Hello,

We rent out complete moulding cells. We need a three-axis linear gantry robot that reaches into the open mould from above, takes out the part and sets it down beside the machine. Units change halls several times a year, and hirers run them hard, day and night. We would take 300 a year.

It carries 25 kg, gripper and part together, centred up to 100 mm off the gripper face. Travel: at least 2.7 m from mould to set-down, 800 mm in the mould's opening direction and 1.6 m down. It turns the part 90 degrees, from the mould's face to flat, within a second. Going 1.3 m down, 250 mm to the part, back and out may take 3 s, gripping aside; a 2.7 m traverse may take 2 s. Positions repeat within 0.3 mm.

Limits: 4.7 m long, 2.1 m above the mounting face, 700 kg. Raised and drawn back, without gripper, it stays within 950 mm of the mounting face's centre line on the mould side, so that a crane can change moulds. The other side is free for 1.8 m. It must hang level in one crane lift.

Our EUROMAP 18 riser is 300 x 600 mm, with eight M16 bolts from below (two rows 220 apart, pitch 160) and two 12 mm dowels 480 apart on the centre line. Grippers need four M8 on a 90 mm square, two 8 mm dowels 90 apart, six air or vacuum lines and switch signals. Supply is 400 V three-phase, 7.5 kW, and air at 6 bar; the machine signals follow EUROMAP 67. Halls reach 40 °C; electrics to IP54.

The machine must never close on the robot, even after a switch fails. If someone runs an axis into its end at full speed and load, nothing may be damaged.

The maker is a mid-sized machine builder with machining, sheet metal, welding and assembly, and regular suppliers of castings, forgings, mouldings, extrusions, gears, heat treatment, coatings, electronics and motion parts.

Regards

**Design reasoning**

**What three seconds in the mould ask**

I take 10 m/s² and 3 m/s at the tool vertically, and 6 m/s² in the opening direction. Then 1.3 m takes 1.3/3 + 3/10 = 0.73 s, and 250 mm takes 0.41 s. In and out is 2.3 s. Along the beam, 5 m/s² and 2.5 m/s cover 2.7 m in 1.6 s. Strokes are 3,000, 900 and 1,800 mm.

**Fitting the travels into the room**

A one-piece column is the simplest vertical axis. Raised, its upper guide block ends 668 mm above the mounting face. After 1,600 mm of drop the column must still be in that block, so its top would stand 2,268 mm up, over the 2.1 m allowed. Two stages of 900 mm each bring the highest screw to 1,866 mm.

In the opening direction, a fixed arm with the column running along it would always stand over the mould. Drawn back, the tool is 445 mm from the beam's centre, so 800 mm of travel puts the arm's end past 1,245 mm, against 950 allowed. I let the whole arm slide through the carriage, and use the free side behind.

**A beam held at one end**

The riser holds the beam near the mould, and the far end hangs free. The moving mass is about 282 kg with payload. At the far end it acts 2,605 mm from the foot's edge and bends a 300 x 200 x 6 mm steel section (I = 3.94 x 10⁷ mm⁴) by 2.0 mm. This sag repeats and is taught in; 25 kg of payload changes it by 0.17 mm. A 12 mm wall would halve it roughly, but adds about 180 kg and takes an estimated 545 kg to 725 kg, over the limit.

With the arm out, about 101 kg of column and payload sits 1,327 mm from the beam's centre. Over rails 224 mm apart this alone puts 3.2 kN on a block, so the beam gets size 30 guides with long blocks. The arm has size 25 and each column stage size 20.

The arm is a 180 x 250 x 4 mm steel section. Its rail strips reach under the side walls and are welded to the corners, so the rails do not load the thin floor alone.

**Racks and motors**

A belt along the beam would be light. But with about 1.3 MN of stiffness, an estimate for a 32 mm steel-cord belt, 1.4 kN stretches a 3 m run by 3.2 mm, which must ring out before the part is placed. All three axes get helical racks, with 30-tooth module 2 pinions that give 200 mm a turn.

- Along the beam: 282 x 5 = 1,410 N, about 1,620 N with rotor and friction. A 6 Nm motor with 5:1 gives 895 N rated and 2,240 N peak.
- Arm: 220 x 6 = 1,320 N. 4 Nm with 7:1 gives 836 and 2,090 N.
- Column: the second stage moves twice as far, so its mass counts four times at the rack and its weight twice. With 41 kg, 60 kg and a rotor worth 70 kg, lifting takes (41 + 70 + 240) x 5 + 161 x 9.81 = 3.3 kN. 8 Nm with 8:1 gives 1,910 and 3,820 N. Holding takes 1,580 N; the brake holds 4.5 kN.

**The second stage rides on a belt**

A second motor on the lower stage would count four times at the rack. Instead a 32 mm AT10 belt runs round two idlers on the first stage, one run clamped to the arm's head and the other to the second stage. It carries 60 x 19.8 = 1.2 kN plus tension, and is rated for 5 kN.

**Turning the part**

Only two positions are needed, so an air cylinder swings the wrist against two stop screws. Swung up and lifting, the payload asks 25 x 19.8 x 0.18 = 89 Nm. A 63 mm cylinder at 6 bar pushes 1,870 N on a 59 mm lever: 111 Nm, or 94 with 15% losses. A 50 mm one gives 70 Nm and fails. Piloted check valves hold the wrist when the air fails.

**When an axis runs off its end**

The carriage brings 282 x 2.5²/2 = 881 J. Two 470 J dampers stand at the mould end. The far end has one, so the motor brake must take 411 J first. At 1,885 N that needs 218 mm of the 351 mm beyond the stroke, which leaves 53 ms for the brake to close. Stroke, dampers, stops, carriage and the overruns at both ends add up to the beam's 4,225 mm.

The arm brings 440 J to one 470 J damper. The column brings about 430 J to three of 220 J. If the belt had to stop the second stage, 270 J over 44 mm would be 6.1 kN, above its rating. So one of the three dampers acts between the stages.

**Making 300 a year**

Beam and arm are sawn from stock section. Strips, pads and foot are welded on, and seats and shoulders for rails and racks are milled afterwards, because welding moves them. The two stages are aluminium extrusions: one section gives 4 mm sides and thick corners and pads for the threads. Carriage, head, gearbox plates and most of the wrist are milled from 6061 plate. Trays, chain brackets and cabinet are laser-cut and folded. The pinions are hobbed and case-hardened 16MnCr5, and the arm's tail cap is moulded in ABS. Guides, racks, drives, dampers, chains, valves and cylinder are bought.

**Leads, air and the mould signal**

Each motor has one hybrid cable. Three snap-open chains of 150 mm radius and split entry frames let leads be changed with their plugs on. Valves and ejectors ride on the second stage, so its chain carries just one lead and one air line; the coupling has eight ports and a signal socket. Three lines from the valves and three from the ejectors run to it through the hose; with the signal lead they make a bundle 22 mm across, in a bore of 34.

One switch sees the second stage when it is up, to 200 mm of drop. Another sees a steel cam on the beam where the column is clear of the mould. The safety module reports "mould area free" only while one is on, so a dead switch or broken lead reads as not free. A plain switch that stuck on would let the mould close on the column. Each is therefore a safety switch with two outputs, which tests itself and drops both when it finds a fault; the module asks for both outputs and must see them change in every cycle.

The drives share a DC link. Its braking resistor stands outside the cabinet, whose 65 m³/h fan carries off about 22 W per kelvin.

**Building and servicing**

Rails, racks, cam and carriage go on the beam first, then the arm with its head. The first stage is built on a bench with its belt and hung on the head; the second slides in, then its buffers and the wrist follow. Each drive is placed beside its rack and slid into mesh by a setting screw. Stops, tray, cabinet and chains come last. A lubricator feeds a felt pinion on each rack; the guide blocks have grease nipples.

**Against the brief**

- Payload and travel: travel is met, 3.0, 0.9 and 1.8 m against 2.7, 0.8 and 1.6. 25 kg isn't shown at the wrist: 94 Nm against 89 rests on guessed losses, without swing arms, tool plate or pressure drop. An 80 mm cylinder or gentler lifting must be worked out.
- Times: 2.3 s in the mould against 3 and 1.6 s traverse against 2, met by calculation. Motor heating with full payload day and night is to be tested. How long guides, racks, belt and wrist last at that pace is still to be calculated.
- Turn: planned at 0.6 s; to be tested.
- Repeating within 0.3 mm: to be tested. Fully lowered, the column bends while the arm accelerates the payload, and must settle.
- Size: met; 4.24 m long, or 4.28 m with the carriage at the free end, where its chain stands out, of 4.7 m allowed; 1.87 m high of 2.1, 844 mm on the mould side of 950, 1,534 mm behind of 1,800.
- Mass: to be weighed. The estimate is 545 kg; adding up the pieces gives about 625 kg, also under 700.
- Level lift: three eye bolts, with the arm strapped 150 mm out; to be tested.
- Riser and gripper face: met; a 300 x 600 mm foot with eight M16 in rows 220 apart, pitch 160, and 12 mm dowels 480 apart; four M8 on a 90 mm square and 8 mm dowels 90 apart.
- EUROMAP 67: missed so far. The robot has a 64-contact connector, but the lead from it to the machine's socket is not designed yet; it must be designed, supplied with the robot and tried on a machine.
- Six lines and switch signals: met as laid out, three lines for pressure, three for vacuum and one signal lead; whether all six draw well through the hose and its elbow is to be tried.
- Power: to be tested. Motors and 24 V supply are rated at 7.44 kW together, without losses and peaks.
- 40 °C and IP54: to be tested, but IP54 is missed at the valve box, whose covers have no gasket. They lie tight on the tray's sides and meet only the bare edges of its floor and roof, so the tray must get a rim all round, set back far enough for foam strips like the cabinet's. Its two cable bushes are open as well, the outer one with lines of 10 and 8 mm in a bore of 34; both must give way to sealing grommets bored to suit their lines, and the exhaust air of valves and ejectors then needs a way out through silencers in the floor. The braking resistor's guard has open slots, so it misses IP54 too and must be replaced by an enclosed one.
- Mould signal: met for a dead switch, a broken lead and, as the switches test themselves, for one that sticks on. When the cam's switch comes on, the column's nearest part is 980 mm from the foot's centre; a wider machine or gripper needs a shorter cam, so it is held by screws 200 mm apart, and chosen for each machine. Open is whether the gripper clears the mould at 200 mm of drop, with the tool face 250 mm below the mounting face: I must ask for the riser's height above the mould, and shorten the switch flag to suit.
- Crash without damage: missed. With the arm right out, a full-speed stop may load a beam guide block to about 1.25 times its static rating, and the arm's smaller blocks further, so both sets of guides need inspection. If the motor still pushes, the arm's damper sees about 496 J against 470, the pair at the beam's mould end 942 J against 940, and the single one at the far end 942 J against 470. The spinning rotors, which the sums for beam and arm leave out, add to that. Beam and arm must get dampers of longer stroke, worked out with motor and rotors until every block stays below its static rating; this may lengthen the beam, which has 420 mm to spare, and set the drawn-back column further out, where 106 mm are left. Stopping the column from 3 m/s in 44 mm takes 102 m/s²; with the part swung up that puts up to 25 x (102 + 9.8) x 0.18 = 503 Nm on the wrist, whose cylinder gives 111. An 80 mm one would give only 179, so the column needs dampers of longer stroke too, and cylinder and stop screws must be sized for what is left. The model that follows has none of the changes this list asks for, and may not be released before they are all in it.

One more limit: a gripper over about 310 mm tall swings up only with the column lowered.

design.py (build123d, millimetres) builds the pieces and their assembly, and ends with product, the parts list, where each made piece names the folder of its shop programs. Its other words: bodies: what moves as one, the first standing still; joins: how the copies of a body hold; joints: a tree, each at 0 in the pose drawn; stops: copies that meet at the end of a range; loops: pins that close a linkage; couples: gears, screws, belts and cables; cables: drawn only; order: each copy with the way it comes from, and how far; show: about six seconds of the product at work; stands: false if it is held, hung or bolted down; mounted: what a wall, door or bench holds; slings: cloth or cord fast to two bodies; edge: stands at a table's edge; yearly: how many are made in a year; spec: the ratings, loads, sizes and flows of such a product; drives: what moves each axis; tools: tool points with their payload; tolerances: datums, sizes and fits that matter, by piece. Part 1 of 5:

FILE: design.py
"""Top-entry linear robot for injection moulding machines, 25 kg class: traverse beam, sliding
demoulding arm, telescopic vertical unit and a pneumatic wrist.

x runs along the arm toward the column, y along the beam from its free end, z up."""

import math
from dataclasses import dataclass, field, replace
from itertools import product as every

from build123d import *


EX, EY, EZ = Vector(1, 0, 0), Vector(0, 1, 0), Vector(0, 0, 1)
SIDES = (-1, 1)

# ---------------------------------------------------------------- strokes and loads
Z_STROKE, X_STROKE, STAGE_STROKE, WRIST_SWING = 3000, 900, 900, 90  # the tool drops two stage strokes; the buffers lie beyond
PAYLOAD = 25  # with its centre up to 100 off the tool's face
BUFFER_THREAD = (12, 14)
BUFFERS = {  # profile dampers: across, high, stroke, joules
    "Large buffer": (65, 58, 27, 470),  # X has one each way; Z has two at the root and, after its braking distance, one at the tip
    "Small buffer": (50, 45, 22, 220),  # Y has three each way: a pair for the first stage, and one between the stages, which spares the belt
}

# ---------------------------------------------------------------- beam
BEAM_L, BEAM_W, BEAM_H, BEAM_R, BEAM_TOP = 4225, 300, 200, 14, 310
BEAM_WALL = 6
END_T, END_WINDOW = 8, (220, 120)  # welded end plates
CAP_T, CAP_EAR, CAP_EAR_W = 3, 12, 55
LIFT_HOLE_D, LIFT_HOLE_Y, LIFT_HOLE_Z = 50, (475, 3705), 228
STRIP_T, SHOULDER_H = 6, 4  # flats of 10 are stitch-welded on; the weldment is straightened, and seats and shoulders for rails and racks are milled in line
STRIP_LENGTHS = 2  # the beam is longer than the router's table, and is milled in two settings
RAIL_STRIP_W, RACK_STRIP_W = 40, 25
FOOT_L, FOOT_W, FOOT_T, FOOT_Y = 600, 300, 25, 3650  # bolts to a platen riser to EUROMAP 18
FOOT_PITCH, FOOT_WINDOW = (220, 160), (160, 400)
STOP_X, STOP_END, STOP_W, STOP_L, STOP_POST, STOP_H, STOP_FOOT = -32, 15, 60, 98, 53, 62, 18
ROOT_STOP_X = 50  # two stops at the root; the robot hangs level from the three eyes with its arm strapped 150 out
STOP_BUFFER_Z, STOP_EYE = 355, 63
STOP_ANCHOR = 84  # a screw from inside the beam holds the post down against the blow
CAM_X, CAM_Y, CAM_W, CAM_H, CAM_GAP = 68, (1000, 2700), 20, 8, 2  # the carriage's switch is on only over the cam, where the column is clear of the mould
TRAY_Y, TRAY_L, TRAY_T, TRAY_W, TRAY_WALL, TRAY_LIP = 330, 705, 3, 202, 108, 35  # two lengths for the brake
ENTRY_L, ENTRY_H, ENTRY_T, ENTRY_Y, ENTRY_Z = 255, 100, 8, 1912, 203
GROMMETS = {  # hole, bore, length and the rubber's squeeze
    "Entry grommet": (20, 12.5, ENTRY_T, 0.5), "Inlet bush": (50, 44, 11), "Outlet bush": (35, 29, 6), "Box bush": (40, 34, 9),
}
ENTRY_HOLE_D, INLET_HOLE_D, OUTLET_HOLE_D, LINE_HOLE_D = (size[0] for size in GROMMETS.values())
PORT_D, PORT_PITCH, PORT_PAIR = 50, 70, 15  # three ports behind each split frame pass the leads with their plugs on, two to a port


# ---------------------------------------------------------------- ball guides to ISO 12090-1
@dataclass(frozen=True)
class Guide:
    size: int
    rail_w: float
    rail_h: float
    pitch: int
    rail_screw: tuple  # diameter, length, grip
    rail_hole: float  # as the rails are sold
    height: float
    block_w: float
    block_l: float
    body_l: float
    holes: tuple
    block_screw: int
    thread: float
    under: float


GUIDE_30 = Guide(30, 28, 26, 80, (8, 25, 14), 9, 42, 60, 120, 90, (40, 60), 8, 11, 6)  # long blocks
GUIDE_25 = Guide(25, 23, 22, 60, (6, 25, 13), 7, 36, 48, 86, 58, (35, 35), 6, 10, 5.5)
GUIDE_20 = Guide(20, 20, 17.5, 60, (5, 16, 8), 6, 30, 44, 77, 50, (32, 36), 5, 9, 4.6)
FLANGED_20 = replace(GUIDE_20, block_w=63, holes=(53, 40), thread=0)
BLOCK_FLANGE, GUIDE_PLAY = 10, 0.05
Z_RAIL_X, Z_RAIL_Y, Z_RAIL_L = 112, 40, 4160
X_RAIL_Y, X_RAIL_X, X_RAIL_L = 55, -1400, 1620
Y_RAIL_Y, Y_RAIL_Z, Y_RAIL_L = 80, 330, 1500
SLIDE_RAIL_Y, SLIDE_RAIL_Z = 60, 300  # between the two stages

# ---------------------------------------------------------------- racks and pinions: helical, 200 mm a turn
MODULE, TEETH, FELT_TEETH, PRESSURE_ANGLE, BACKLASH = 2, 30, 17, 20, 0.1
FEED = 200
TOOTH_PITCH = FEED / TEETH
HELIX = -math.degrees(math.acos(MODULE * math.pi / TOOTH_PITCH))  # left-hand pinions, for stock right-hand racks
FACE_ANGLE = math.atan(math.tan(math.radians(PRESSURE_ANGLE)) / math.cos(math.radians(HELIX)))
PINION_R, FELT_R = (n * TOOTH_PITCH / (2 * math.pi) for n in (TEETH, FELT_TEETH))
RACK_W, RACK_BACK, RACK_HOLE, RACK_PITCH = 24, 22, 13, 125  # back and holes from the pitch line
RACK_SOLD = 2000  # the Z rack is two lengths, butted and drawn as one
Z_RACK_X, Z_RACK_Y, Z_RACK_L = 18, 170, 3875
X_RACK_Y, X_RACK_X, X_RACK_L = 127, 217, 1375
Y_RACK_Z, Y_RACK_L = 700, 1125
PIN_SLOT = (8, 6.2)  # for the Y rack's upper dowel; the lower one is the fixed point of a steel rack on aluminium

# ---------------------------------------------------------------- drive unit, alike on all three axes; z = 0 is the gearbox's face
RATIO = {"Z": 5, "X": 7, "Y": 8}
MOTOR_TORQUE = {"Z": 6, "X": 4, "Y": 8}  # rated, N m
BRAKE_TORQUE = {"Z": 12, "X": 9, "Y": 18}  # spring applied, N m
OVERLOAD = {"Z": 2.5, "X": 2.5, "Y": 2}  # the servo drives' current limits, over rated
MOTOR_L = {"Z": 215, "X": 185, "Y": 250}
STATOR_D, MAGNET_D, MOTOR_BEARING, BRAKE_L, ENCODER_SIZE = 80, 50, (47, 14), 30, (58, 24)
MOTOR_W, MOTOR_PILOT, MOTOR_CIRCLE, MOTOR_SHAFT, MOTOR_FLANGE = 100, 95, 115, 19, 10  # flange to IEC 60072, FF115
GEARBOX_D, GEARBOX_L, GEARBOX_PILOT, GEARBOX_CIRCLE, ADAPTER_W, ADAPTER_L = 120, 90, 90, 108, 108, 40
JOURNAL_D, OUTPUT_BEARING, OUTPUT_BEARING_Z = 40, (68, 15), (-6, 30)
SHAFT_D, SHAFT_SHOULDER, SHAFT_END, SHAFT_THREAD = 32, -13, -66, 28  # end thread M12 to DIN 332-2
KEY_W, KEY_H, KEY_L, KEY_SUNK, KEYWAY_TO = 10, 8, 40, 5, 19.3  # DIN 6885 A
PINION_W, PINION_HUB, PINION_RECESS, MESH = 26, 48, 42, -63
PINION_END, WASHER_SEAT = MESH - PINION_W / 2, SHAFT_END - 0.5
END_WASHER_D, END_WASHER_T = 40, 4
PLATE_W, PLATE_L, PLATE_T, PLATE_SCREWS, PLATE_PLAY = 124, 160, 16, (50, 66), 1
STAND_X, STAND_Y, STAND_LEG, STAND_SCREWS = (-103, 60), (-57, 74), -56, ((-93, -72), 45)  # the X drive's
SETTER, SETTER_GAP = (16, 36, 16), 6  # its screw sets the mesh and backs the unit up
FELT_OFFSET, FELT_AXLE_D, FELT_NECK_D, WASHER_T = 60, 12, 14, 1.6
OPENING = (-41, 39, 84, 38)  # round the pinions: across the rack, toward the felt, away from it
MESH_SHIFT = 6  # a unit is lowered this far from its rack and then slid into mesh

# ---------------------------------------------------------------- carriage
ARM_Y = 3745
CARRIAGE_X, CARRIAGE_Y, CARRIAGE_T = (-180, 215), (-215, 295), 25
HEAD_BAY = (169, 110)  # room for the head while its buffer gives
Z_SEAT_DEPTH, X_SEAT_DEPTH, Z_SEAT_Y = 8, 5, 84  # the Z seats run out to the edges, which leaves a way to the grease nipples
Z_BLOCK_Y, X_BLOCK_X = (-150, 150), (-135, 130)  # the Z blocks stand evenly about the arm, and share its load
Z_DRIVE_Y, X_DRIVE_X = 215, 108
SWITCH_D, SWITCH_L, SWITCH_GAP, Z_SWITCH_Y = 12, 75, 3, 282
BRACKET_T, BRACKET_SCREWS, TIE_T = 5, (-183, -145, -103), 4
BUFFER_PLATE_W, BUFFER_PLATE_H, BUFFER_PLATE_T = 190, 50, 8  # one on each edge meets the Z buffers' whole face
BUFFER_PLATE_SCREWS, RACK_GAP = (85, 11), 2  # beside the buffers, and above their axis; the notch clears the rack

# ---------------------------------------------------------------- demoulding arm and head
ARM_W, ARM_H, ARM_WALL, ARM_R, ARM_TAIL = 180, 250, 4, 12, -1450
FRONT_STRIP_W, REAR_STRIP_W, STRIP_END, RIB_W = 50, 80, 222, 5  # both strips reach under a side wall and are welded to its corner all along
FLANGE_T, FLANGE_RIM = 12, 6
TAIL_SKIRT, TAIL_WALL, TAIL_GAP, TAIL_NOSE, TAIL_LEAN, TAIL_END = 35, 3, 0.5, 60, 12, (150, 228)
TAIL_KNEE, TAIL_DRAFT, TAIL_PAD, TAIL_PANEL_RIM, TAIL_PANEL_DEPTH = -5, 1.5, 14, 22, 1
TAIL_PLATE_T, TAIL_INSET = 10, 5  # welded into the tail
TAIL_STOP, TAIL_STOP_R, TAIL_STOP_Z, TAIL_STOP_HOLE = (30, 40), 3, (332, 600), 50  # a bar that passes the arm's floor and leans on that plate
X_BUFFER_Z = 362
BUFFER_WASHER = (14, 58, 6)  # DIN 1052; backs each X buffer, whose base is wider than the carriage's edge
HEAD_W, HEAD_T, Y_SEAT_DEPTH, HEAD_Z, HEAD_TONGUE = 210, 30, 1, (351, 860), (36, 335)
Y_BLOCK_Z, Y_DRIVE_Z = (392, 715), 764
SADDLE_X, SADDLE_Y, SADDLE_T, SADDLE_EAR = (-1125, -790), (-232, 45), 5, (85, 45)  # carries the X chain's moving end
DUCT_X, DUCT_Y, DUCT_H, DUCT_T = (-950, -790), (-150, -10), 45, 2
CHANNEL_Z, CHANNEL_W, CHANNEL_DEPTH, CHANNEL_T = (595, 1000), 140, 74, 3
UP_SWITCH, HOLDER_W, HOLDER_T, FLAG_Z, FLAG_W, FLAG_T = (468, 520), 44, 4, (460, 720), 36, 3  # sees the second stage itself when it is up

# ---------------------------------------------------------------- telescope
STAGE_X, STAGE_D, STAGE_W, STAGE_Z = 300, 110, 190, (300, 1900)
SLIDE_D, SLIDE_W, SLIDE_Z = 110, 150, (260, 1800)  # the second stage
THICK, THIN, GUSSET, FRONT_GUSSET, RAIL_PAD = 8, 4, 8, 19, (10, 44)  # walls of both extrusions
SEAT_STOCK = 2  # milled off the seats of rails, rack and blocks, which leaves their shoulders
GROOVE_Y, GROOVE_DEPTH = (-35, 42), 20  # the belt's way on the first stage
SLIDE_BLOCK_Z, SIGHT_HOLE = (370, 720), (385, 662)
PULLEY_X, PULLEY_Z = 365, (370, 1830)
PULLEY_D, PULLEY_RIM, PULLEY_W, PULLEY_FLANGE, PULLEY_SLOT = 108, 120, 40, 3, 44  # idlers, on which the belt's teeth ride
BELT_W, BELT_PITCH, BELT_BACK, BELT_CORD = 32, 10, 2, 0.9  # AT10 to ISO 17396, from the roll: both ends lie in the stage clamp; drawn closed
BELT_TOOTH, BELT_FLANK = (5, 2.5), 25  # tip and height; it carries 1.2 kN and its tension, and is rated for 5 kN
BEARING_D, BEARING_BORE, BEARING_W, BEARING_RING = 42, 20, 12, 27  # 6004
BEARING_SEAT = BEARING_D - 0.02  # N7
COLLAR_D, SHOULDER_D, AXLE_D, SLEEVE_BORE, AXLE_THREAD = 26, 36, BEARING_BORE - 0.02, BEARING_BORE + 0.2, 23
CLAMP_W, JAW_L, JAW_T, HEAD_CLAMP_Z, SLIDE_CLAMP_Z = 54, 100, 9.5, 660, 1645  # each jaw locks ten teeth; the clamps pass between the blocks
JAW_Y = ((0,), (-55, 55))  # one jaw at the head, and one for each end of the belt
LID_T, CHEEK_T, CHEEK_W, CHEEK_Z, TAKE_UP = 20, 4, 130, (1795, 1915), 6
JACK_Y, JACK_GAP, JACK_W, JACK_LEG = 82, 10, 56, 31  # two jack screws lift the upper pulley and tension the belt
Y_BUFFER, NOSE_W = (250, 70), 55
STAGE_BUFFER, STAGE_BUFFER_Z = (517, 108), (433, 465)  # the second stage's own buffers stand behind the column, on a bracket of the first stage
BUFFER_FOOT_X, BUFFER_FOOT_Z, BUFFER_FOOT_T, AXLE_WAY = (305, 415), 320, 12, 22
BUFFER_LUG_X = (455, 480, 540)  # the bracket's lug: its step, neck and tip
BUFFER_SCREW_X, BUFFER_SPIGOT_Z = (316, 398), (338, 447)  # the screws lie in the extrusion's thick corners
STRIKER_X, STRIKER_H, STRIKER_L, STRIKER_SCREWS = (-24, 32), 55, 80, (24, 30)  # two on the second stage, measured from the buffers' axis
SPIGOT_D, SPIGOT_H, SPIGOT_PLAY = 32, 5, 0.2  # spigots in the stages' walls take the blow off the screws
SLIDE_LID_T, SLIDE_HOLE = 3, (485, 1765)
BOX_Y, BOX_Z, BOX_D, BOX_CHAMFER, BOX_SLANT = (-110, 250), (1362, 1808), 120, 35, 12
BOX_T, BOX_HOOD_T, BOX_RETURN, BOX_SEAM, LAP_W, LAP_T = 3, 1.5, 30, 115, 40, 2
BOX_INLET, BOX_OUTLET = (185, 1560), (0, 1440)

# ---------------------------------------------------------------- wrist and hose
WRIST_X, WRIST_Z, TOOL_DROP = 445, 115, 80  # the tool swings toward the beam, away from coupling and hose
CRANK, CRANK_START, CRANK_PIN_D = 70, 60, 16  # it starts 60 degrees above level
TRUNNION_X, TRUNNION_Z, TRUNNION_W, TRUNNION_D, BUSH_D = 495, 390, 90, 20, 23
CYLINDER_W, CYLINDER_BORE, PISTON_STROKE, CYLINDER_L, CYLINDER_NOSE = 75, 63, 100, 221, 102  # ISO 15552
PISTON_H, PISTON_SPARE, CHECK_VALVE = 25, 2, (40, 24, (35, 95))  # the stop screws end the swing before the piston bottoms
ROD_D, ROD_THREAD, ROD_END_L = 20, 32, 64
WRIST_FLANGE_X, WRIST_FLANGE_W, WRIST_FLANGE_T = (432, 570), 158, 16
FORK_GAP, FORK_T, FORK_X, FORK_R, SWING_T, SHIM_T = 84, 16, (-12, 100), 45, 20, 2
SWING_R, CRANK_BACK = 32, 4  # the edges of the swing arms that meet the stop screws
BOSS_W, BOSS_Z, BOSS_H, STOP_SCREW_L = 27, (48, 76), 24, 60
LUG_W, LUG_T, LUG_H = 40, 20, 150
TOOL_W, TOOL_T, TOOL_PITCH = 120, 12, 90  # gripper face: four M8 and two dowels of 8
HOSE_Y, HOSE_D, HOSE_WALL, HOSE_RIB, HOSE_PITCH = 25, 44, 1, 1.5, 14  # ribs
OUTLET_Z, ELBOW_R, HOSE_LEAN, HOSE_STRAIGHT, HOSE_BENDS, SOCKET_D, SOCKET_L = 905, 45, 33, 310, (270, 145), 54, 20


# ---------------------------------------------------------------- energy chains
@dataclass(frozen=True)
class Chain:
    width: int
    height: int
    in_bend: int  # links in the half circle
    fixed: int  # links in the fixed run
    moving: int  # links in the moving run
    foot: int  # the moving end is screwed down on the outside (1) or inside (-1) of the loop

    @property
    def pitch(self):
        return 2 * CHAIN_R * math.sin(math.pi / 2 / self.in_bend)


CHAIN_R, CHAIN_WALL, CHAIN_SIDE = 150, 2, 9  # the crossbars snap open, so that leads are laid in with their plugs on
COMB_L, COMB_PITCH = 22, 12  # each lead is tied to a comb at both ends of a chain
Z_CHAIN, X_CHAIN, Y_CHAIN = Chain(170, 60, 7, 1, 27, -1), Chain(100, 50, 8, 13, 2, -1), Chain(100, 50, 8, 19, 1, 1)
Z_CHAIN_X, Z_CHAIN_Y, X_CHAIN_X, X_CHAIN_Y, Y_CHAIN_Y, Y_CHAIN_Z = -260, 1635, -1180, -175, 185, 1705

# ---------------------------------------------------------------- cabinet
CABINET_Y, CABINET_D, CABINET_H, CABINET_LEAN, CABINET_T = (2075, 2980), 578, 268, 11, 2
REAR_LIP, FRONT_LIP, PANEL_RETURN, HOOD_T, GASKET_T = 22, 72, 22, 1.5, 2
FLARE, FLARE_ANGLE = 16, 15  # the rear lip leads the hood in
FOAM_W, FOAM_T, FOAM_INSET, SEAL_STRIP_W = 12, 3, 7, 32  # the foam is squeezed into a gap of GASKET_T
HANDLE_L, HANDLE_UP, LOCK_SPAN, BLIND_HOLE = 180, 50, 645, 14
VENT_W, VENT_T, VENT_RIM, VENT_AT = (116, 148), 10, 12, ((-612, 100), (-590, 135))  # the inlet filter, and the fan
ISOLATOR_W, ISOLATOR_T, ISOLATOR_HOLE, ISOLATOR_DEPTH, ISOLATOR_AT = 64, 6, 50, 62, (-481, 185)
PLUG_X, PLUG_Z, PLUG_SIZE, PLUG_CUT, PLUG_HOLES = -275, (50, 180), (140, 43), (112, 35), (130, 32)  # size 24B to EN 175301-801
AIR_AT, PENDANT_AT, CABINET_ENTRY_Y = (-205, 130), (-285, 205), 2260
RESISTOR_AT, RESISTOR_SIZE = (-435, 80), (140, 120, 280)  # outside the far panel, in a guard of its own
DECK_X, DECK_Y, DECK_Z, DECK_T = (-670, -215), (2190, 2830), 16, 2.5  # the mounting plate and all on it
DIN_X, DIN_Y, DIN_CLAMP = -600, 2240, 12  # top-hat rail 35 x 7.5 to EN 60715
DIN_UNITS = {
    "Terminal row": (80, 50), "Breaker": (54, 75), "Contactor": (45, 95), "Supply breaker": (54, 75), "Power supply": (60, 125),
    "Safety module": (45, 115), "Controller": (150, 90),
}
POWER_X, POWER_L = -430, 200
SERVO_Y, SERVO_SIZE = {"Z": 2580, "X": 2665, "Y": 2750}, (70, 170)
FILTER_Y, FILTER_SIZE = 2480, (50, 90)
BOARD_T, BOARD_INSET, BOARD_POST = 1.6, 5, 10
INTERFACE_AT, INTERFACE_SIZE, SENSOR_BOARD_SIZE = (-420, 2310), (170, 80), (120, 60)
INTERFACE_PLUGS = {
    "supply": (-62, -30), "stop": (-36, -30), "delay": (-14, -30), "coil": (8, -30), "release": (30, -30), "bus": (58, -30),
    "control": (-64, 30), "safety": (-44, 30), "fan": (-24, 30), "pendant": (-4, 30), "brakes": (20, 30), "box": (54, 30),
}
SENSOR_PLUGS = {"supply": (36, 20), "valves": (4, 20), "ejectors": (-26, 20), "gripper": (-38, -18), "wrist": (-8, -18)}

# ---------------------------------------------------------------- levels that follow from the sizes
Z_RAIL_Z = BEAM_TOP + STRIP_T
CARRIAGE_Z = Z_RAIL_Z + GUIDE_30.height - Z_SEAT_DEPTH
CARRIAGE_TOP = CARRIAGE_Z + CARRIAGE_T
X_RAIL_Z = CARRIAGE_TOP - X_SEAT_DEPTH + GUIDE_25.height
ARM_Z = X_RAIL_Z + STRIP_T
ARM_TOP = ARM_Z + ARM_H
HEAD_FACE = STAGE_X - GUIDE_20.height + Y_SEAT_DEPTH
HEAD_X = HEAD_FACE - HEAD_T
ARM_END = HEAD_X - FLANGE_T
SLIDE_X = STAGE_X + STAGE_D + GUIDE_20.height
BOX_X = SLIDE_X + SLIDE_D
AXLE_L = STAGE_W - 2 * THIN
BELT_ROOT = PULLEY_D / 2 + BELT_TOOTH[1]
Y_BUFFER_H = BUFFERS["Small buffer"][1]
Y_FREE = (HEAD_Z[0] - STAGE_Z[0] - Y_BUFFER_H, STAGE_Z[1] - HEAD_Z[1] - Y_BUFFER_H)  # up and down, until both stages meet their buffers together
WRIST_FLANGE_Z = SLIDE_Z[0] - WRIST_FLANGE_T
BRACKET_TOP = CARRIAGE_TOP + BRACKET_T
BRACKET_DROP = BRACKET_TOP - (ARM_TOP + SADDLE_T - 2 * CHAIN_R)
TRAY_FLOOR = BRACKET_TOP - 2 * CHAIN_R
DECK_TOP = DECK_Z + DECK_T
BEAM_SIDE = -BEAM_W / 2


# ================================================================ tools of the drawing office
PITCH = {3: 0.5, 4: 0.7, 5: 0.8, 6: 1, 8: 1.25, 10: 1.5, 12: 1.75, 16: 2}
CLEARANCE = {3: 3.4, 4: 4.5, 5: 5.5, 6: 6.6, 8: 9, 10: 11, 12: 13.5}
COUNTERBORE = {4: 8, 5: 10, 6: 11, 8: 14, 10: 18, 12: 20}
CAP_HEAD = {3: (5.5, 2.5), 4: (7, 3), 5: (8.5, 4), 6: (10, 5), 8: (13, 6), 10: (16, 8), 12: (18, 10)}  # across, key
BUTTON_HEAD = {4: (7.6, 2.5), 5: (9.5, 3), 6: (10.5, 4), 8: (14, 5), 10: (17.5, 6), 12: (21, 8)}
NUTS = {5: (8, 4.7), 6: (10, 5.2), 10: (16, 8.4), 12: (18, 6), 16: (24, 8)}  # across, height
CLINCH = {4: (5.4, 7.9, 2), 5: (6.4, 8.7, 2), 6: (8.7, 11, 4)}  # shank, body, height
STANDOFF_D = {3: 4.2, 4: 7.1, 5: 7.1}
HEX_HEAD = {6: 4, 10: 6.4}  # height; setting screws are hexagon bolts, threaded to the head
CAP, BUTTON, HEX = "ISO4762", "ISO7380", "ISO4017"
SCREW_KINDS = {CAP: "Cap screw", BUTTON: "Button screw", HEX: "Hexagon bolt"}
HERE, LEAD_IN, PIN_D = Location(), 0.5, 6


def about(middle, half):
    return middle - half, middle + half


def facing(way, xs, ys, zs):
    """A place at each combination of the coordinates, with its z along way."""
    return [Plane(p, z_dir=way).location for p in every(*(v if isinstance(v, (tuple, list, range)) else [v] for v in (xs, ys, zs)))]


def track(origin, along, up):
    """A frame with its y along a rail, rack or chain and its z up from the seat."""
    return Plane(origin, x_dir=along.cross(up), z_dir=up).location


def within(frame, places):
    return [frame.inverse() * p for p in places]


def point(place):
    return [round(v, 3) for v in place.position]


def slab(xs, ys, zs, mode=Mode.ADD):
    with Locations((min(xs), min(ys), min(zs))):
        Box(*(abs(b - a) for a, b in (xs, ys, zs)), align=Align.MIN, mode=mode)


def rod(d, start, end, places=(HERE,), mode=Mode.ADD):
    with Locations(*[p * Pos(0, 0, (start + end) / 2) for p in places]):
        Cylinder(d / 2, abs(end - start), mode=mode)


def hole(d, start, end, places=(HERE,)):
    rod(d, start, end, places, Mode.SUBTRACT)


def seat(d, floor, mouth, places=(HERE,)):
    """A bore that something fits in, with a lead-in at its mouth."""
    hole(d, floor, mouth, places)
    with Locations(*[p * Pos(0, 0, mouth) * Rot(180 * (mouth < floor), 0, 0) for p in places]):
        Cone(d / 2, d / 2 + LEAD_IN, LEAD_IN, align=(Align.CENTER, Align.CENTER, Align.MAX), mode=Mode.SUBTRACT)


def spigots(places):
    """Spigots with a lead-in, along -z of each place."""
    r = (SPIGOT_D - SPIGOT_PLAY) / 2
    rod(2 * r, LEAD_IN - SPIGOT_H, 0, places)
    with Locations(*[p * Pos(0, 0, -SPIGOT_H) for p in places]):
        Cone(r - LEAD_IN, r, LEAD_IN, align=(Align.CENTER, Align.CENTER, Align.MIN))


def outline(*corners):
    """A polygon through (u, v) or (u, v, corner radius)."""
    with BuildSketch() as sketch:
        Polygon(*[c[:2] for c in corners], align=None)
        for u, v, r in (c for c in corners if len(c) > 2):
            fillet(sketch.vertices().sort_by_distance((u, v, 0))[0], r)
    return sketch.sketch


def mirrored(half):
    return half + [(u, -v, *r) for u, v, *r in half[::-1]]


def rounded(us, vs, r):
    return outline((us[0], vs[0], r), (us[1], vs[0], r), (us[1], vs[1], r), (us[0], vs[1], r))


def prism(sketch, plane, start, end, mode=Mode.ADD):
    """The sketch on that plane, extruded from start to end along its normal."""
    extrude(plane.offset(start) * sketch, end - start, dir=plane.z_dir, mode=mode)


def turned(*corners):
    """A body of revolution about z through (radius, z)."""
    revolve(Plane.XZ * outline(*corners), Axis.Z)


def bent(corners, t, inside=None):
    """The section of a folded sheet: one skin through the corners, the metal to its left; the inside radius is t, unless given."""
    skin, r = [Vector(c) for c in corners], inside or t
    ways = [(b - a).normalized() for a, b in zip(skin, skin[1:])]
    near, far = [], []
    for p, before, after in zip(skin, ways[:1] + ways, ways + ways[-1:]):
        q = p + EZ.cross(before + after) * (t / (1 + before.dot(after)))
        turn = before.cross(after).Z
        radii = [(), ()] if abs(turn) < 1e-9 else [(r + t,), (r,)] if turn > 0 else [(r,), (r + t,)]
        near.append((p.X, p.Y, *radii[0]))
        far.append((q.X, q.Y, *radii[1]))
    return outline(*near, *far[::-1])


def flange(a, b, out, up, t, leg, angle=90, shape=None):
    """Folds a flange, inside radius t, on the edge a-b of a sheet's outer skin; shape is its leg as (along the edge, from the bend)."""
    a, b = Vector(a), Vector(b)
    along, width, turn = (b - a).normalized(), (b - a).length, math.radians(angle)
    centre = a + up * 2 * t
    revolve(Face(Wire.make_polygon([a, b, b + up * t, a + up * t])), Axis(centre, out.cross(up)), angle)
    ahead, inward = out * math.cos(turn) + up * math.sin(turn), up * math.cos(turn) - out * math.sin(turn)
    corners = shape or [(0, 0), (width, 0), (width, leg), (0, leg)]
    extrude(Face(Wire.make_polygon([centre - inward * 2 * t + along * u + ahead * v for u, v in corners])), t, dir=inward)


@dataclass
class Bolts:
    """Screws of one size. Each place lies on the face of the tapped piece, with z toward the head."""

    d: int
    length: int
    grip: float
    at: list
    standard: str = CAP
    copies: list = field(default_factory=list)

    @property
    def name(self):
        return f"{SCREW_KINDS[self.standard]} M{self.d}x{self.length}"

    def on(self, *frames):
        return replace(self, at=[f * p for f in frames for p in self.at])

    def clear(self, frame=HERE, thick=None, start=0, play=0):
        """Clearance holes, counterbored where the piece is thicker than the grip."""
        places, thick = within(frame, self.at), thick or self.grip
        hole(CLEARANCE[self.d] + play, start, thick, places)
        if thick > self.grip:
            hole(COUNTERBORE[self.d], self.grip, thick, places)

    def tap(self, frame=HERE, through=None, start=0):
        """Tapped holes: through a wall, or blind with room for the tap."""
        places, pitch = within(frame, self.at), PITCH[self.d]
        depth = through or math.ceil(self.length - self.grip + 1.5 * pitch)
        hole(self.d, -start, -start - depth, places)
        if not through:
            hole(round(self.d - pitch, 1), -depth, -depth - math.ceil(2 * pitch), places)

    def clinch(self, frame, thick):
        """Holes for clinch nuts, in sheet that is too thin to tap."""
        hole(CLINCH[self.d][0], -thick, 0, within(frame, self.at))

    def threads(self, depth, frame=HERE):
        return [thread(self.d, p, -depth) for p in within(frame, self.at)]


def thread(d, place, length, male=False, pitch=None):
    return {"male": male, "d": d, "pitch": pitch or PITCH[d], "from": point(place), "to": point(place * Pos(0, 0, length))}


# ================================================================ where the pieces sit, and the screws between them
def rail_bolts(guide, length):
    return Bolts(*guide.rail_screw, facing(EZ, 0, range(guide.pitch // 2, length, guide.pitch), 0))


def block_holes(guide, way=EZ):
    return facing(way, about(0, guide.holes[0] / 2), about(0, guide.holes[1] / 2), guide.height)


def rack_bolts(length, screw=25):
    return Bolts(6, screw, 17, facing(EZ, RACK_HOLE, [RACK_PITCH * (k + 0.5) for k in range(length // RACK_PITCH)], -RACK_W / 2))


def rack_pins(length):
    ends = [(start + RACK_PITCH, min(start + RACK_SOLD, length) - RACK_PITCH) for start in range(0, length, RACK_SOLD)]
    return facing(EZ, RACK_HOLE, [y for pair in ends for y in pair], -RACK_W / 2)


def buffer_stud(*places, washer=0):
    d, length = BUFFER_THREAD
    return Bolts(d, length + washer, washer, list(places))


def chain_feet(chain):
    """The middles of the two end links' feet, with z toward the screw heads."""
    fixed = Pos(0, (chain.fixed - 0.5) * chain.pitch, -CHAIN_R - chain.height / 2)
    moving = Pos(0, (chain.moving - 0.5) * chain.pitch, CHAIN_R + chain.foot * chain.height / 2)
    return fixed, moving * Rot(0, 180 * (chain.foot > 0), 0)


def chain_bolts(chain):
    return Bolts(5, 8, CHAIN_WALL, facing(EZ, about(0, chain.width / 2 - 20), about(0, 12), 0), BUTTON)


def motor_inside(axis):
    """Where the two bearings, brake and encoder begin in a motor, and where the stator begins and ends."""
    rear, (_, bearing), (_, encoder), gap = MOTOR_FACE + MOTOR_L[axis], MOTOR_BEARING, ENCODER_SIZE, 6
    brake = rear - 8 - encoder - gap - BRAKE_L
    bearings = (MOTOR_FACE + 2, brake - gap - bearing)
    return {"bearings": bearings, "stator": (bearings[0] + bearing + gap, bearings[1] - gap), "brake": brake, "encoder": rear - 8 - encoder}


def on_circle(diameter, z, way):
    return facing(way, *[about(0, diameter / 2 * math.sqrt(0.5))] * 2, z)


# beam
BEAM = Pos(0, 0, BEAM_TOP)
BEAM_ENDS = [Pos(0, 0, BEAM_TOP - BEAM_H / 2), Pos(0, BEAM_L, BEAM_TOP - BEAM_H / 2) * Rot(0, 0, 180)]
CAP_BOLTS = Bolts(5, 10, CAP_T, facing(-EY, about(0, 125), 0, about(0, 75)), BUTTON)
FOOT = Pos(0, FOOT_Y, BEAM_TOP - BEAM_H)
Z_RAILS = [Pos(s * Z_RAIL_X, Z_RAIL_Y, Z_RAIL_Z) for s in SIDES]
Z_RAIL_BOLTS = rail_bolts(GUIDE_30, Z_RAIL_L).on(*Z_RAILS)
Z_RACK = Pos(Z_RACK_X, Z_RACK_Y, Z_RAIL_Z + RACK_W / 2)
Z_RACK_BOLTS = rack_bolts(Z_RACK_L, 30).on(Z_RACK)
RAIL_STRIPS = [rail * Pos(0, k * Z_RAIL_L / STRIP_LENGTHS) for rail in Z_RAILS for k in range(STRIP_LENGTHS)]
RACK_STRIP_L = (RACK_SOLD, Z_RACK_L - RACK_SOLD)
STOPS = [Pos(STOP_X, STOP_END, Z_RAIL_Z), *[Pos(s * ROOT_STOP_X, BEAM_L - STOP_END, Z_RAIL_Z) * Rot(0, 0, 180) for s in SIDES]]
STOP_BOLTS = Bolts(12, 30, STOP_FOOT, facing(EZ, about(0, 15), 20, 0))
ANCHOR_BOLT = Bolts(12, 30, STRIP_T + BEAM_WALL, facing(-EZ, 0, STOP_ANCHOR, 0))
EYE_BOLT = Bolts(16, 27, 0, facing(EZ, 0, STOP_EYE, STOP_H))
Z_BUFFER = buffer_stud(*facing(EY, 0, STOP_L, STOP_BUFFER_Z - Z_RAIL_Z))
CAM_BOLTS = Bolts(5, 10, CAM_H - 5, facing(EZ, CAM_X, range(CAM_Y[0] + 50, CAM_Y[1], 200), BEAM_TOP))  # heads sunk flush; a wider machine's shorter cam fits the same holes
TRAYS = [Pos(BEAM_SIDE, TRAY_Y + k * TRAY_L, TRAY_FLOOR) for k in range(2)]
TRAY_BOLTS = Bolts(6, 10, TRAY_T, facing(-EX, 0, about(TRAY_L / 2, 240) + (TRAY_L / 2,), TRAY_WALL - 19), BUTTON)
ENTRIES = [track((BEAM_SIDE, ENTRY_Y, ENTRY_Z), EY, -EX), track((BEAM_SIDE - CABINET_T, CABINET_ENTRY_Y, ENTRY_Z), EY, -EX)]
PORTS = [Pos(0, k * PORT_PITCH) for k in (1, 0, -1)]
ENTRY_HOLES = [port * Pos(s * PORT_PAIR) for port in PORTS for s in SIDES]  # Z, X and Y motor, air, valve box, switches
ENTRY_BOLTS = Bolts(5, 16, ENTRY_T, facing(EZ, about(0, ENTRY_H / 2 - 8), about(0, ENTRY_L / 2 - 8), 0), BUTTON)
INNER_ENTRY_BOLTS = replace(ENTRY_BOLTS, grip=ENTRY_T + CABINET_T).on(ENTRIES[1] * Pos(0, 0, -CABINET_T))

# carriage
CARRIAGE = Pos(0, ARM_Y, CARRIAGE_Z)
Z_BLOCKS = [Pos(s * Z_RAIL_X, ARM_Y + y, Z_RAIL_Z) * Rot(0, 0, 180 * (y > 0)) for y in Z_BLOCK_Y for s in SIDES]
Z_BLOCK_BOLTS = Bolts(8, 16, 7, block_holes(GUIDE_30)).on(*Z_BLOCKS)
X_BLOCKS = [track((x, ARM_Y + s * X_RAIL_Y, X_RAIL_Z), -EX, -EZ) for x in X_BLOCK_X for s in SIDES]
X_BLOCK_BOLTS = Bolts(6, 20, 12, block_holes(GUIDE_25)).on(*X_BLOCKS)
BRACKET = Pos(0, ARM_Y, CARRIAGE_TOP)
BRACKET_BOLTS = Bolts(6, 16, BRACKET_T, facing(EZ, -Z_RAIL_X, [ARM_Y + y for y in BRACKET_SCREWS], CARRIAGE_TOP), BUTTON)
TIE = Pos(-15, ARM_Y - 135, CARRIAGE_TOP)  # the arm is strapped to it for transport
TIE_BOLTS = Bolts(6, 16, TIE_T, facing(EZ, about(0, 24), 0, 0), BUTTON)
OILER = Pos(130, ARM_Y - 140, CARRIAGE_TOP)
OILER_BOLTS = Bolts(5, 20, 8, facing(EZ, about(0, 72), 0, 0))
X_BUFFERS = buffer_stud(*facing(-EX, CARRIAGE_X[0], ARM_Y, X_BUFFER_Z), *facing(EX, HEAD_BAY[0], ARM_Y, X_BUFFER_Z), washer=BUFFER_WASHER[2])
BUFFER_PLATES = [Pos(0, ARM_Y + y + s * BUFFER_PLATE_T / 2, STOP_BUFFER_Z) for y, s in zip(CARRIAGE_Y, SIDES)]
BUFFER_PLATE_BOLTS = [
    Bolts(6, 20, BUFFER_PLATE_T, facing(EY * s, about(0, BUFFER_PLATE_SCREWS[0]), ARM_Y + y, STOP_BUFFER_Z + BUFFER_PLATE_SCREWS[1]), BUTTON)
    for y, s in zip(CARRIAGE_Y, SIDES)
]
Z_SWITCH = Pos(CAM_X, ARM_Y + Z_SWITCH_Y, BEAM_TOP + CAM_H + CAM_GAP)  # a switch's frame lies on its face, with z toward its lead

# arm and head
ARM = Pos(0, ARM_Y, ARM_Z)
X_RAILS = [track((X_RAIL_X, ARM_Y + s * X_RAIL_Y, X_RAIL_Z), EX, -EZ) for s in SIDES]
X_RAIL_BOLTS = rail_bolts(GUIDE_25, X_RAIL_L).on(*X_RAILS)
X_RACK = track((X_RACK_X, ARM_Y + X_RACK_Y, X_RAIL_Z - RACK_W / 2), -EX, -EZ)
X_RACK_BOLTS = rack_bolts(X_RACK_L).on(X_RACK)
FLANGE = Pos(HEAD_X, ARM_Y, ARM_Z + ARM_H / 2)
HEAD = Pos(HEAD_X, ARM_Y, 0)
HEAD_BOLTS = Bolts(10, 30, 18, facing(EX, 0, about(0, 68), about(0, 97) + (0,))).on(FLANGE)
HEAD_PINS = [FLANGE * p for p in facing(EX, 0, 0, about(0, 100))]
TAIL = Pos(ARM_TAIL, ARM_Y, ARM_Z + ARM_H / 2)
TAIL_GRIP = TAIL_GAP + TAIL_WALL + (TAIL_SKIRT / 2 + 5 - TAIL_KNEE) * math.tan(math.radians(TAIL_DRAFT))
TAIL_BOLTS = Bolts(4, 10, TAIL_GRIP, [p for s in SIDES for p in facing(EY * s, TAIL_SKIRT / 2, s * ARM_W / 2, about(0, 85))], BUTTON).on(TAIL)
TAIL_STOP_AT = Pos(ARM_TAIL + TAIL_INSET + TAIL_PLATE_T, ARM_Y, 0)
TAIL_STOP_BOLTS = Bolts(10, 30, TAIL_PLATE_T, facing(-EX, 0, 0, (ARM_Z + 40, TAIL_STOP_Z[1] - 15))).on(TAIL_STOP_AT)
SADDLE = Pos(0, ARM_Y, ARM_TOP)
SADDLE_BOLTS = Bolts(4, 10, SADDLE_T, facing(EZ, (SADDLE_X[0] + 25, DUCT_X[0] - 25), about(-15, 45), 0), BUTTON).on(SADDLE)
ARM_INLET = facing(EZ, -850, ARM_Y - 48, ARM_TOP)
ARM_OUTLETS = facing(EZ, -130, ARM_Y + 55, ARM_TOP) + facing(EY, 205, ARM_Y + ARM_W / 2, 500)
TYPE_PLATE = Plane((20, ARM_Y - ARM_W / 2, ARM_Z + 36), x_dir=EX, z_dir=-EY).location
Y_BLOCKS = [track((STAGE_X, ARM_Y + s * Y_RAIL_Y, z), EZ * way, -EX) for z, way in zip(Y_BLOCK_Z, SIDES) for s in SIDES]
Y_BLOCK_BOLTS = Bolts(5, 25, 18, block_holes(GUIDE_20)).on(*Y_BLOCKS)
CHANNEL = Pos(HEAD_FACE, ARM_Y + HEAD_W / 2, CHANNEL_Z[0])
CHANNEL_BOLTS = Bolts(6, 16, CHANNEL_T, facing(EY, -HEAD_T / 2, 0, (175, 245)), BUTTON).on(CHANNEL)
HOLDER = Pos(HEAD_X, ARM_Y + HEAD_W / 2, UP_SWITCH[1])
HOLDER_BOLTS = Bolts(6, 16, HOLDER_T, facing(EY, HEAD_T / 2, 0, about(0, 12)), BUTTON).on(HOLDER)
Y_SWITCH = facing(EY, UP_SWITCH[0], ARM_Y + SLIDE_W / 2 + FLAG_T + SWITCH_GAP, UP_SWITCH[1])[0]

# drive units: x points to the rack, z to the motor
DRIVES = {
    "Z": Pos(Z_RACK_X - PINION_R, ARM_Y + Z_DRIVE_Y, Z_RAIL_Z + RACK_W / 2 - MESH),
    "X": track((X_DRIVE_X, ARM_Y + X_RACK_Y + PINION_R, X_RAIL_Z - RACK_W / 2 - MESH), EX, EZ),
    "Y": track((STAGE_X - RACK_W / 2 + MESH, ARM_Y, Y_DRIVE_Z), EZ, -EX),
}
FELT_SIDE = {"Z": -1, "X": 1, "Y": 1}
GEARBOX_BOLTS = Bolts(8, 20, 7, on_circle(GEARBOX_CIRCLE, 0, -EZ))
MOTOR_FACE = GEARBOX_L + ADAPTER_L
MOTOR_BOLTS = Bolts(8, 25, MOTOR_FLANGE, on_circle(MOTOR_CIRCLE, MOTOR_FACE, EZ))
HUB_BOLT = Bolts(5, 16, 7, facing(EY, 16, -0.75, MOTOR_FACE - 18))
END_BOLT = Bolts(12, 30, END_WASHER_T + 0.5, facing(-EZ, 0, 0, SHAFT_END), BUTTON)
PLATE_BOLTS = Bolts(8, 35, WASHER_T + PLATE_T, facing(EZ, about(0, PLATE_SCREWS[0]), about(0, PLATE_SCREWS[1]), -PLATE_T))
STAND_H = DRIVES["X"].position.Z - CARRIAGE_TOP
STAND_BOLTS = Bolts(8, 100, WASHER_T + STAND_H, facing(EZ, STAND_SCREWS[0], about(0, STAND_SCREWS[1]), -STAND_H))
DRIVE_BOLTS = {axis: (STAND_BOLTS if axis == "X" else PLATE_BOLTS).on(frame) for axis, frame in DRIVES.items()}
SETTERS = {  # each frame lies on the edge that its screw pushes
    axis: frame * (Pos(STAND_X[0], 0, -STAND_H) if axis == "X" else Pos(-PLATE_W / 2, 0, -PLATE_T)) for axis, frame in DRIVES.items()
}
SETTER_BOLTS = Bolts(6, 30, SETTER[2], facing(EZ, -SETTER_GAP - SETTER[0] / 2, about(0, 10), 0))
MESH_BOLT = Bolts(6, 35, 35 - SETTER_GAP - SETTER[0], facing(-EX, -SETTER_GAP - SETTER[0], 0, SETTER[2] / 2), HEX)
FELT_HOLES = {s: Pos(PINION_R - FELT_R, s * FELT_OFFSET, -PLATE_T) for s in SIDES}

# first stage
STAGE = Pos(STAGE_X, ARM_Y, STAGE_Z[0])
Y_RAILS = [track((STAGE_X, ARM_Y + s * Y_RAIL_Y, Y_RAIL_Z), EZ, -EX) for s in SIDES]
Y_RAIL_BOLTS = rail_bolts(GUIDE_20, Y_RAIL_L).on(*Y_RAILS)
Y_RACK = track((STAGE_X - RACK_W / 2, ARM_Y - PINION_R, Y_RACK_Z), EZ, -EX)
Y_RACK_BOLTS = rack_bolts(Y_RACK_L).on(Y_RACK)
RACKS = {"Z": (Z_RACK, Z_RACK_L), "X": (X_RACK, X_RACK_L), "Y": (Y_RACK, Y_RACK_L)}
RACK_PINS = {axis: [frame * p for p in rack_pins(length)] for axis, (frame, length) in RACKS.items()}
SLIDE_BLOCKS = [track((SLIDE_X, ARM_Y + s * SLIDE_RAIL_Y, z), EZ, -EX) for z in SLIDE_BLOCK_Z for s in SIDES]
SLIDE_BLOCK_BOLTS = Bolts(5, 20, BLOCK_FLANGE, block_holes(FLANGED_20, -EZ)).on(*SLIDE_BLOCKS)
PULLEYS = [Plane((PULLEY_X, ARM_Y, z), x_dir=EX, z_dir=EY).location for z in PULLEY_Z]
AXLE_BOLTS = [
    Bolts(10, length, grip, [p for s in SIDES for p in facing(EY * s, PULLEY_X, ARM_Y + s * AXLE_L / 2, z)], BUTTON)
    for z, length, grip in zip(PULLEY_Z, (20, 25), (THIN, THIN + CHEEK_T))
]
CHEEKS = [Pos(PULLEY_X, ARM_Y, PULLEY_Z[1]) * Rot(0, 0, 180 * (s < 0)) for s in SIDES]
CHEEK_BOLTS = Bolts(4, 8, CHEEK_T, facing(EY, about(0, 22), STAGE_W / 2, 55), BUTTON)
CHEEK_TOP = STAGE_Z[1] + LID_T + JACK_GAP + CHEEK_T - PULLEY_Z[1]

JACK_BOLT = Bolts(6, 25, 25 - JACK_GAP - CHEEK_T, facing(EZ, 0, JACK_Y, CHEEK_TOP))
LIDS = [Pos(STAGE_X, ARM_Y, z) for z in (STAGE_Z[0] - LID_T, STAGE_Z[1])]
PORT_INSET, FRONT_INSET = 6, 9  # screws in the corners of the extrusions
LID_PORTS = ((10, 45, STAGE_X + FRONT_INSET, FRONT_INSET), (6, 35, STAGE_X + STAGE_D - PORT_INSET, PORT_INSET))


def corner_bolts(x, depth, width, z, way, length, grip):
    return Bolts(6, length, grip, facing(way, (x + PORT_INSET, x + depth - PORT_INSET), about(ARM_Y, width / 2 - PORT_INSET), z))


LID_BOLTS = [  # the large pair lies on the buffers' side
    [Bolts(d, length, LID_T, facing(EZ * s, x, about(ARM_Y, STAGE_W / 2 - inset), z)) for d, length, x, inset in LID_PORTS] for z, s in zip(STAGE_Z, SIDES)
]
Y_BUFFERS = [facing(EZ * -s, Y_BUFFER[0], about(ARM_Y, Y_BUFFER[1]), z) for z, s in zip(STAGE_Z, SIDES)]
BUFFER_BRACKET = Pos(PULLEY_X, ARM_Y + STAGE_W / 2, PULLEY_Z[0])
BUFFER_SPIGOTS = facing(EY, PULLEY_X, ARM_Y + STAGE_W / 2, BUFFER_SPIGOT_Z)
BUFFER_BRACKET_BOLTS = Bolts(6, 25, BUFFER_FOOT_T, facing(EY, BUFFER_SCREW_X, ARM_Y + STAGE_W / 2, BUFFER_SPIGOT_Z))
STAGE_BUFFERS = [facing(EZ * s, STAGE_BUFFER[0], ARM_Y + STAGE_BUFFER[1], z)[0] for z, s in zip(STAGE_BUFFER_Z, SIDES)]
BELT = Pos(PULLEY_X, ARM_Y, PULLEY_Z[0])
CLAMPS = [track((PULLEY_X + s * BELT_ROOT, ARM_Y, z), EZ, EX * s) for s, z in zip(SIDES, (HEAD_CLAMP_Z, SLIDE_CLAMP_Z))]
CLAMP_H = (PULLEY_X - BELT_ROOT - HEAD_FACE, SLIDE_X - PULLEY_X - BELT_ROOT)
JAW_HOLES = facing(EZ, about(0, 20.5), about(0, 30), 0)
JAW_BOLTS = [Bolts(5, length, length - 9, JAW_HOLES).on(*[Pos(0, y) for y in ys]) for length, ys in zip((30, 20), JAW_Y)]
CLAMP_BOLTS = [Bolts(8, 35, 20, facing(EZ, about(0, 9), 16, CLAMP_H[0])), Bolts(8, 16, THIN, facing(EZ, 0, about(0, 25) + about(0, 85), CLAMP_H[1]))]

# second stage, valve box and wrist
SLIDE = Pos(SLIDE_X, ARM_Y, SLIDE_Z[0])
SLIDE_RAILS = [track((SLIDE_X, ARM_Y + s * SLIDE_RAIL_Y, SLIDE_RAIL_Z), EZ, -EX) for s in SIDES]
SLIDE_RAIL_BOLTS = rail_bolts(GUIDE_20, Y_RAIL_L).on(*SLIDE_RAILS)
SLIDE_LID = Pos(SLIDE_X, ARM_Y, SLIDE_Z[1])
SLIDE_LID_BOLTS = replace(corner_bolts(SLIDE_X, SLIDE_D, SLIDE_W, SLIDE_Z[1], EZ, 16, SLIDE_LID_T), standard=BUTTON)
STRIKERS = [Pos(STAGE_BUFFER[0], ARM_Y + SLIDE_W / 2, z + s * (Y_BUFFER_H + free + STRIKER_L / 2)) for z, s, free in zip(STAGE_BUFFER_Z, SIDES, Y_FREE)]
STRIKER_SPIGOT = facing(EY, 0, 0, 0)[0]
STRIKER_BOLTS = Bolts(8, 70, STRIKER_H, facing(EY, STRIKER_SCREWS[0], 0, about(0, STRIKER_SCREWS[1])))
FLAG = Pos(UP_SWITCH[0], ARM_Y + SLIDE_W / 2, 0)
FLAG_BOLTS = Bolts(4, 8, FLAG_T, facing(EY, 7 - FLAG_W / 2, 0, (FLAG_Z[0] + 15, FLAG_Z[1] - 15)), BUTTON).on(FLAG)
BOX = Pos(BOX_X, ARM_Y, BOX_Z[0])
BOX_BOLTS = Bolts(5, 16, BOX_T, facing(EX, BOX_X, about(ARM_Y, 65), (BOX_Z[0] + 38, BOX_Z[1] - 48)))
BOX_HOOD_BOLTS = Bolts(4, 8, BOX_HOOD_T, [p for s, y in zip(SIDES, BOX_Y) for p in facing(EY * s, BOX_X + 21, ARM_Y + y, (BOX_Z[0] + 70, BOX_Z[1] - 60))], BUTTON)
SEAM_BOLTS = Bolts(4, 8, BOX_HOOD_T, facing(EX, BOX_X + BOX_D, ARM_Y + BOX_SEAM - LAP_W / 4, (BOX_Z[0] + 70, BOX_Z[1] - 60)), BUTTON)
BOX_WAYS = [facing(EX, BOX_X, ARM_Y + y, z)[0] for y, z in (BOX_INLET, BOX_OUTLET)]
MANIFOLD_POST = 8
MANIFOLDS = [Plane((BOX_X + MANIFOLD_POST, ARM_Y + 30, z), x_dir=EY, z_dir=EX).location for z in (1690, 1560)]
MANIFOLD_BOLTS = Bolts(4, 12, 5, facing(EZ, about(0, 92), about(0, 35), 0))
SENSOR_BOARD = Plane((BOX_X + BOARD_POST, ARM_Y + 160, 1450), x_dir=EY, z_dir=EX).location


def board_bolts(size):
    return Bolts(3, 8, BOARD_T, facing(EZ, *(about(0, v / 2 - BOARD_INSET) for v in size), 0))


def crank_pin(swing):
    angle = math.radians(CRANK_START - swing)
    return Vector(WRIST_X + CRANK * math.cos(angle), ARM_Y, WRIST_Z + CRANK * math.sin(angle))


def rod_line(swing):
    """From the crank pin to the cylinder's trunnions."""
    return Vector(TRUNNION_X, ARM_Y, TRUNNION_Z) - crank_pin(swing)


OUTLET = Pos(BOX_X, ARM_Y + HOSE_Y, OUTLET_Z)
OUTLET_BOLTS = Bolts(4, 12, 8, facing(EX, 0, about(-2, 28), about(0, 65)), BUTTON).on(OUTLET)
WRIST = Pos(WRIST_X, ARM_Y, WRIST_Z)
WRIST_FLANGE = Pos(SLIDE_X, ARM_Y, WRIST_FLANGE_Z)
WRIST_BOLTS = corner_bolts(SLIDE_X, SLIDE_D, SLIDE_W, SLIDE_Z[0], -EZ, 30, WRIST_FLANGE_T)
ROD_TIP = ROD_END_L - rod_line(0).length
ROD_SHOULDER = ROD_TIP + NUTS[16][1] + 2  # the rod end is set with 2 of thread to spare
CRANK_PIN, TRUNNION = (Plane(crank_pin(0) + rod_line(0) * k, x_dir=EY.cross(rod_line(0)), z_dir=rod_line(0)).location for k in range(2))
FORK_Y = (FORK_GAP + FORK_T) / 2
FORK_BOLTS = Bolts(8, 25, 7, facing(EZ, (17, 88), about(0, FORK_Y), WRIST_FLANGE_Z - WRIST_Z)).on(WRIST)
FORK_PINS = facing(EZ, SLIDE_X + RAIL_PAD[0] / 2, about(ARM_Y, FORK_Y), WRIST_FLANGE_Z)  # each runs through the flange into cheek and stage
LUGS = [Pos(TRUNNION_X, ARM_Y + s * (TRUNNION_W + LUG_T) / 2, SLIDE_Z[0]) for s in SIDES]
LUG_BOLTS = Bolts(6, 25, 9, facing(-EZ, about(0, 12), 0, 0))
LUG_PIN = facing(-EZ, 0, 0, 0)[0]
PIN_SUNK, WIDE_WASHER = 8, (10.5, 30, 2.5)
PIVOT_L = FORK_GAP + 2 * FORK_T - 1  # the axle lies in both cheeks; the screws clamp these to the bearings' inner rings
PIVOT_BOLTS = Bolts(10, 20, WIDE_WASHER[2], [p for s in SIDES for p in facing(EY * s, 0, s * (FORK_GAP / 2 + FORK_T), 0)], BUTTON).on(WRIST)
SWING_OUT = FORK_GAP / 2 - SHIM_T
SWING_Y = SWING_OUT - SWING_T / 2
STOP_SCREWS = {  # with z toward the head: the front one sets 90 degrees, the rear one 0
    -1: Bolts(10, STOP_SCREW_L, STOP_SCREW_L + SWING_R - BOSS_Z[1], facing(EZ, BOSS_W / 2 - FORK_R, -SWING_Y, BOSS_Z[1]), HEX),
    1: Bolts(10, STOP_SCREW_L, STOP_SCREW_L - CRANK_BACK - FORK_R, facing(-EX, -FORK_R, SWING_Y, sum(BOSS_Z) / 2), HEX),
}
TOOL = WRIST * Pos(0, 0, -TOOL_DROP)
TOOL_BOLTS = Bolts(6, 20, 5, facing(-EZ, about(0, 20), about(0, SWING_Y), TOOL_T)).on(TOOL)
SWING_PINS = [TOOL * p for p in facing(-EZ, 0, about(0, SWING_Y), TOOL_T)]
COUPLING = Pos(WRIST_FLANGE_X[1], ARM_Y + HOSE_Y, WRIST_FLANGE_Z + WRIST_FLANGE_T / 2)
COUPLING_BOLTS = Bolts(6, 50, 36, facing(EX, 0, about(0, 32), 0)).on(COUPLING)

# the hose hangs in the xz plane: out of the elbow, down a slope, and round two bends into the coupling
HOSE_WAY = EX * math.sin(math.radians(HOSE_LEAN)) - EZ * math.cos(math.radians(HOSE_LEAN))
HOSE_SIDE = EY.cross(HOSE_WAY)
ELBOW_END = OUTLET.position + EX * 8 - EZ * ELBOW_R - HOSE_SIDE * ELBOW_R
HOSE_START = ELBOW_END + HOSE_WAY * 25
HOSE_KNEE = HOSE_START + HOSE_WAY * HOSE_STRAIGHT
HOSE_BELLY = HOSE_KNEE + (HOSE_SIDE + EX) * HOSE_BENDS[0]
HOSE_FOOT = HOSE_BELLY - (EX + EZ) * HOSE_BENDS[1]
HOSE_END = HOSE_FOOT - EX * SOCKET_L

# chains
CHAINS = {
    "Z": (Z_CHAIN, track((Z_CHAIN_X, Z_CHAIN_Y, TRAY_FLOOR + Z_CHAIN.height / 2 + CHAIN_R), EY, EZ)),
    "X": (X_CHAIN, track((X_CHAIN_X, ARM_Y + X_CHAIN_Y, ARM_TOP + SADDLE_T + X_CHAIN.height / 2 - CHAIN_R), EX, EZ)),
    "Y": (Y_CHAIN, track((BOX_X - Y_CHAIN.height / 2 - CHAIN_R, ARM_Y + Y_CHAIN_Y, Y_CHAIN_Z), -EZ, EX)),
}
CHAIN_BOLTS = {axis: [chain_bolts(chain).on(frame * foot) for foot in chain_feet(chain)] for axis, (chain, frame) in CHAINS.items()}

# cabinet: its own x and z are those of the robot
CABINET = Pos(0, CABINET_Y[0], 0)
CABINET_L = CABINET_Y[1] - CABINET_Y[0]
LEAN = math.radians(CABINET_LEAN)
SLOPE, FRONT = EX * math.sin(LEAN) + EZ * math.cos(LEAN), EZ * math.sin(LEAN) - EX * math.cos(LEAN)
TOE = Vector(BEAM_SIDE - CABINET_D, 0, 0)
HOOD_Z = CABINET_H - CABINET_T - 0.2 - HOOD_T  # its underside; the rear edge tucks under the lip
PANEL_TOP = HOOD_Z - GASKET_T


def on_front(z, inset=0):
    """The x of the leaning front at height z, that far behind the body's outer skin."""
    return TOE.X + z * math.tan(LEAN) + inset / math.cos(LEAN)


def front_places(span, depth):
    return [Plane(TOE + SLOPE * HANDLE_UP + FRONT * depth + EY * y, x_dir=EY, z_dir=FRONT).location for y in about(sum(CABINET_Y) / 2, span / 2)]


CABINET_BOLTS = Bolts(6, 10, CABINET_T, facing(-EX, BEAM_SIDE, about(sum(CABINET_Y) / 2, 420) + about(sum(CABINET_Y) / 2, 110), (140, 235)), BUTTON)
LOCK_BOLTS = Bolts(6, 12, HOOD_T + 1.6, front_places(LOCK_SPAN, 0), BUTTON)
HANDLE = front_places(0, HOOD_T)[0]
HANDLE_BOLTS = Bolts(6, 12, HOOD_T, facing(-EZ, about(0, HANDLE_L / 2), 0, 0), BUTTON)
PANELS = [Pos(0, y, 0) for y in CABINET_Y]  # their seams and corner reliefs are closed with seam sealer
SEAL_STRIPS = [  # carry the foam along the hood's front and rear edge; each frame lies on the foam's middle
    Plane(origin + EY * sum(CABINET_Y) / 2, x_dir=across, z_dir=out).location
    for origin, across, out in (
        (TOE + SLOPE * (FRONT_LIP + 1 + FOAM_W / 2) - FRONT * GASKET_T, SLOPE, FRONT),
        (Vector(BEAM_SIDE - CABINET_T - SEAL_STRIP_W + FOAM_W, 0, PANEL_TOP), -EX, EZ),
    )
]


def on_panel(end, x, z):
    """A place on the outside of the near (0) or far (1) end panel, y up."""
    return Plane((x, CABINET_Y[end], z), x_dir=EX * -SIDES[end], z_dir=EY * SIDES[end]).location


VENTS = [on_panel(end, *at) for end, at in enumerate(VENT_AT)]
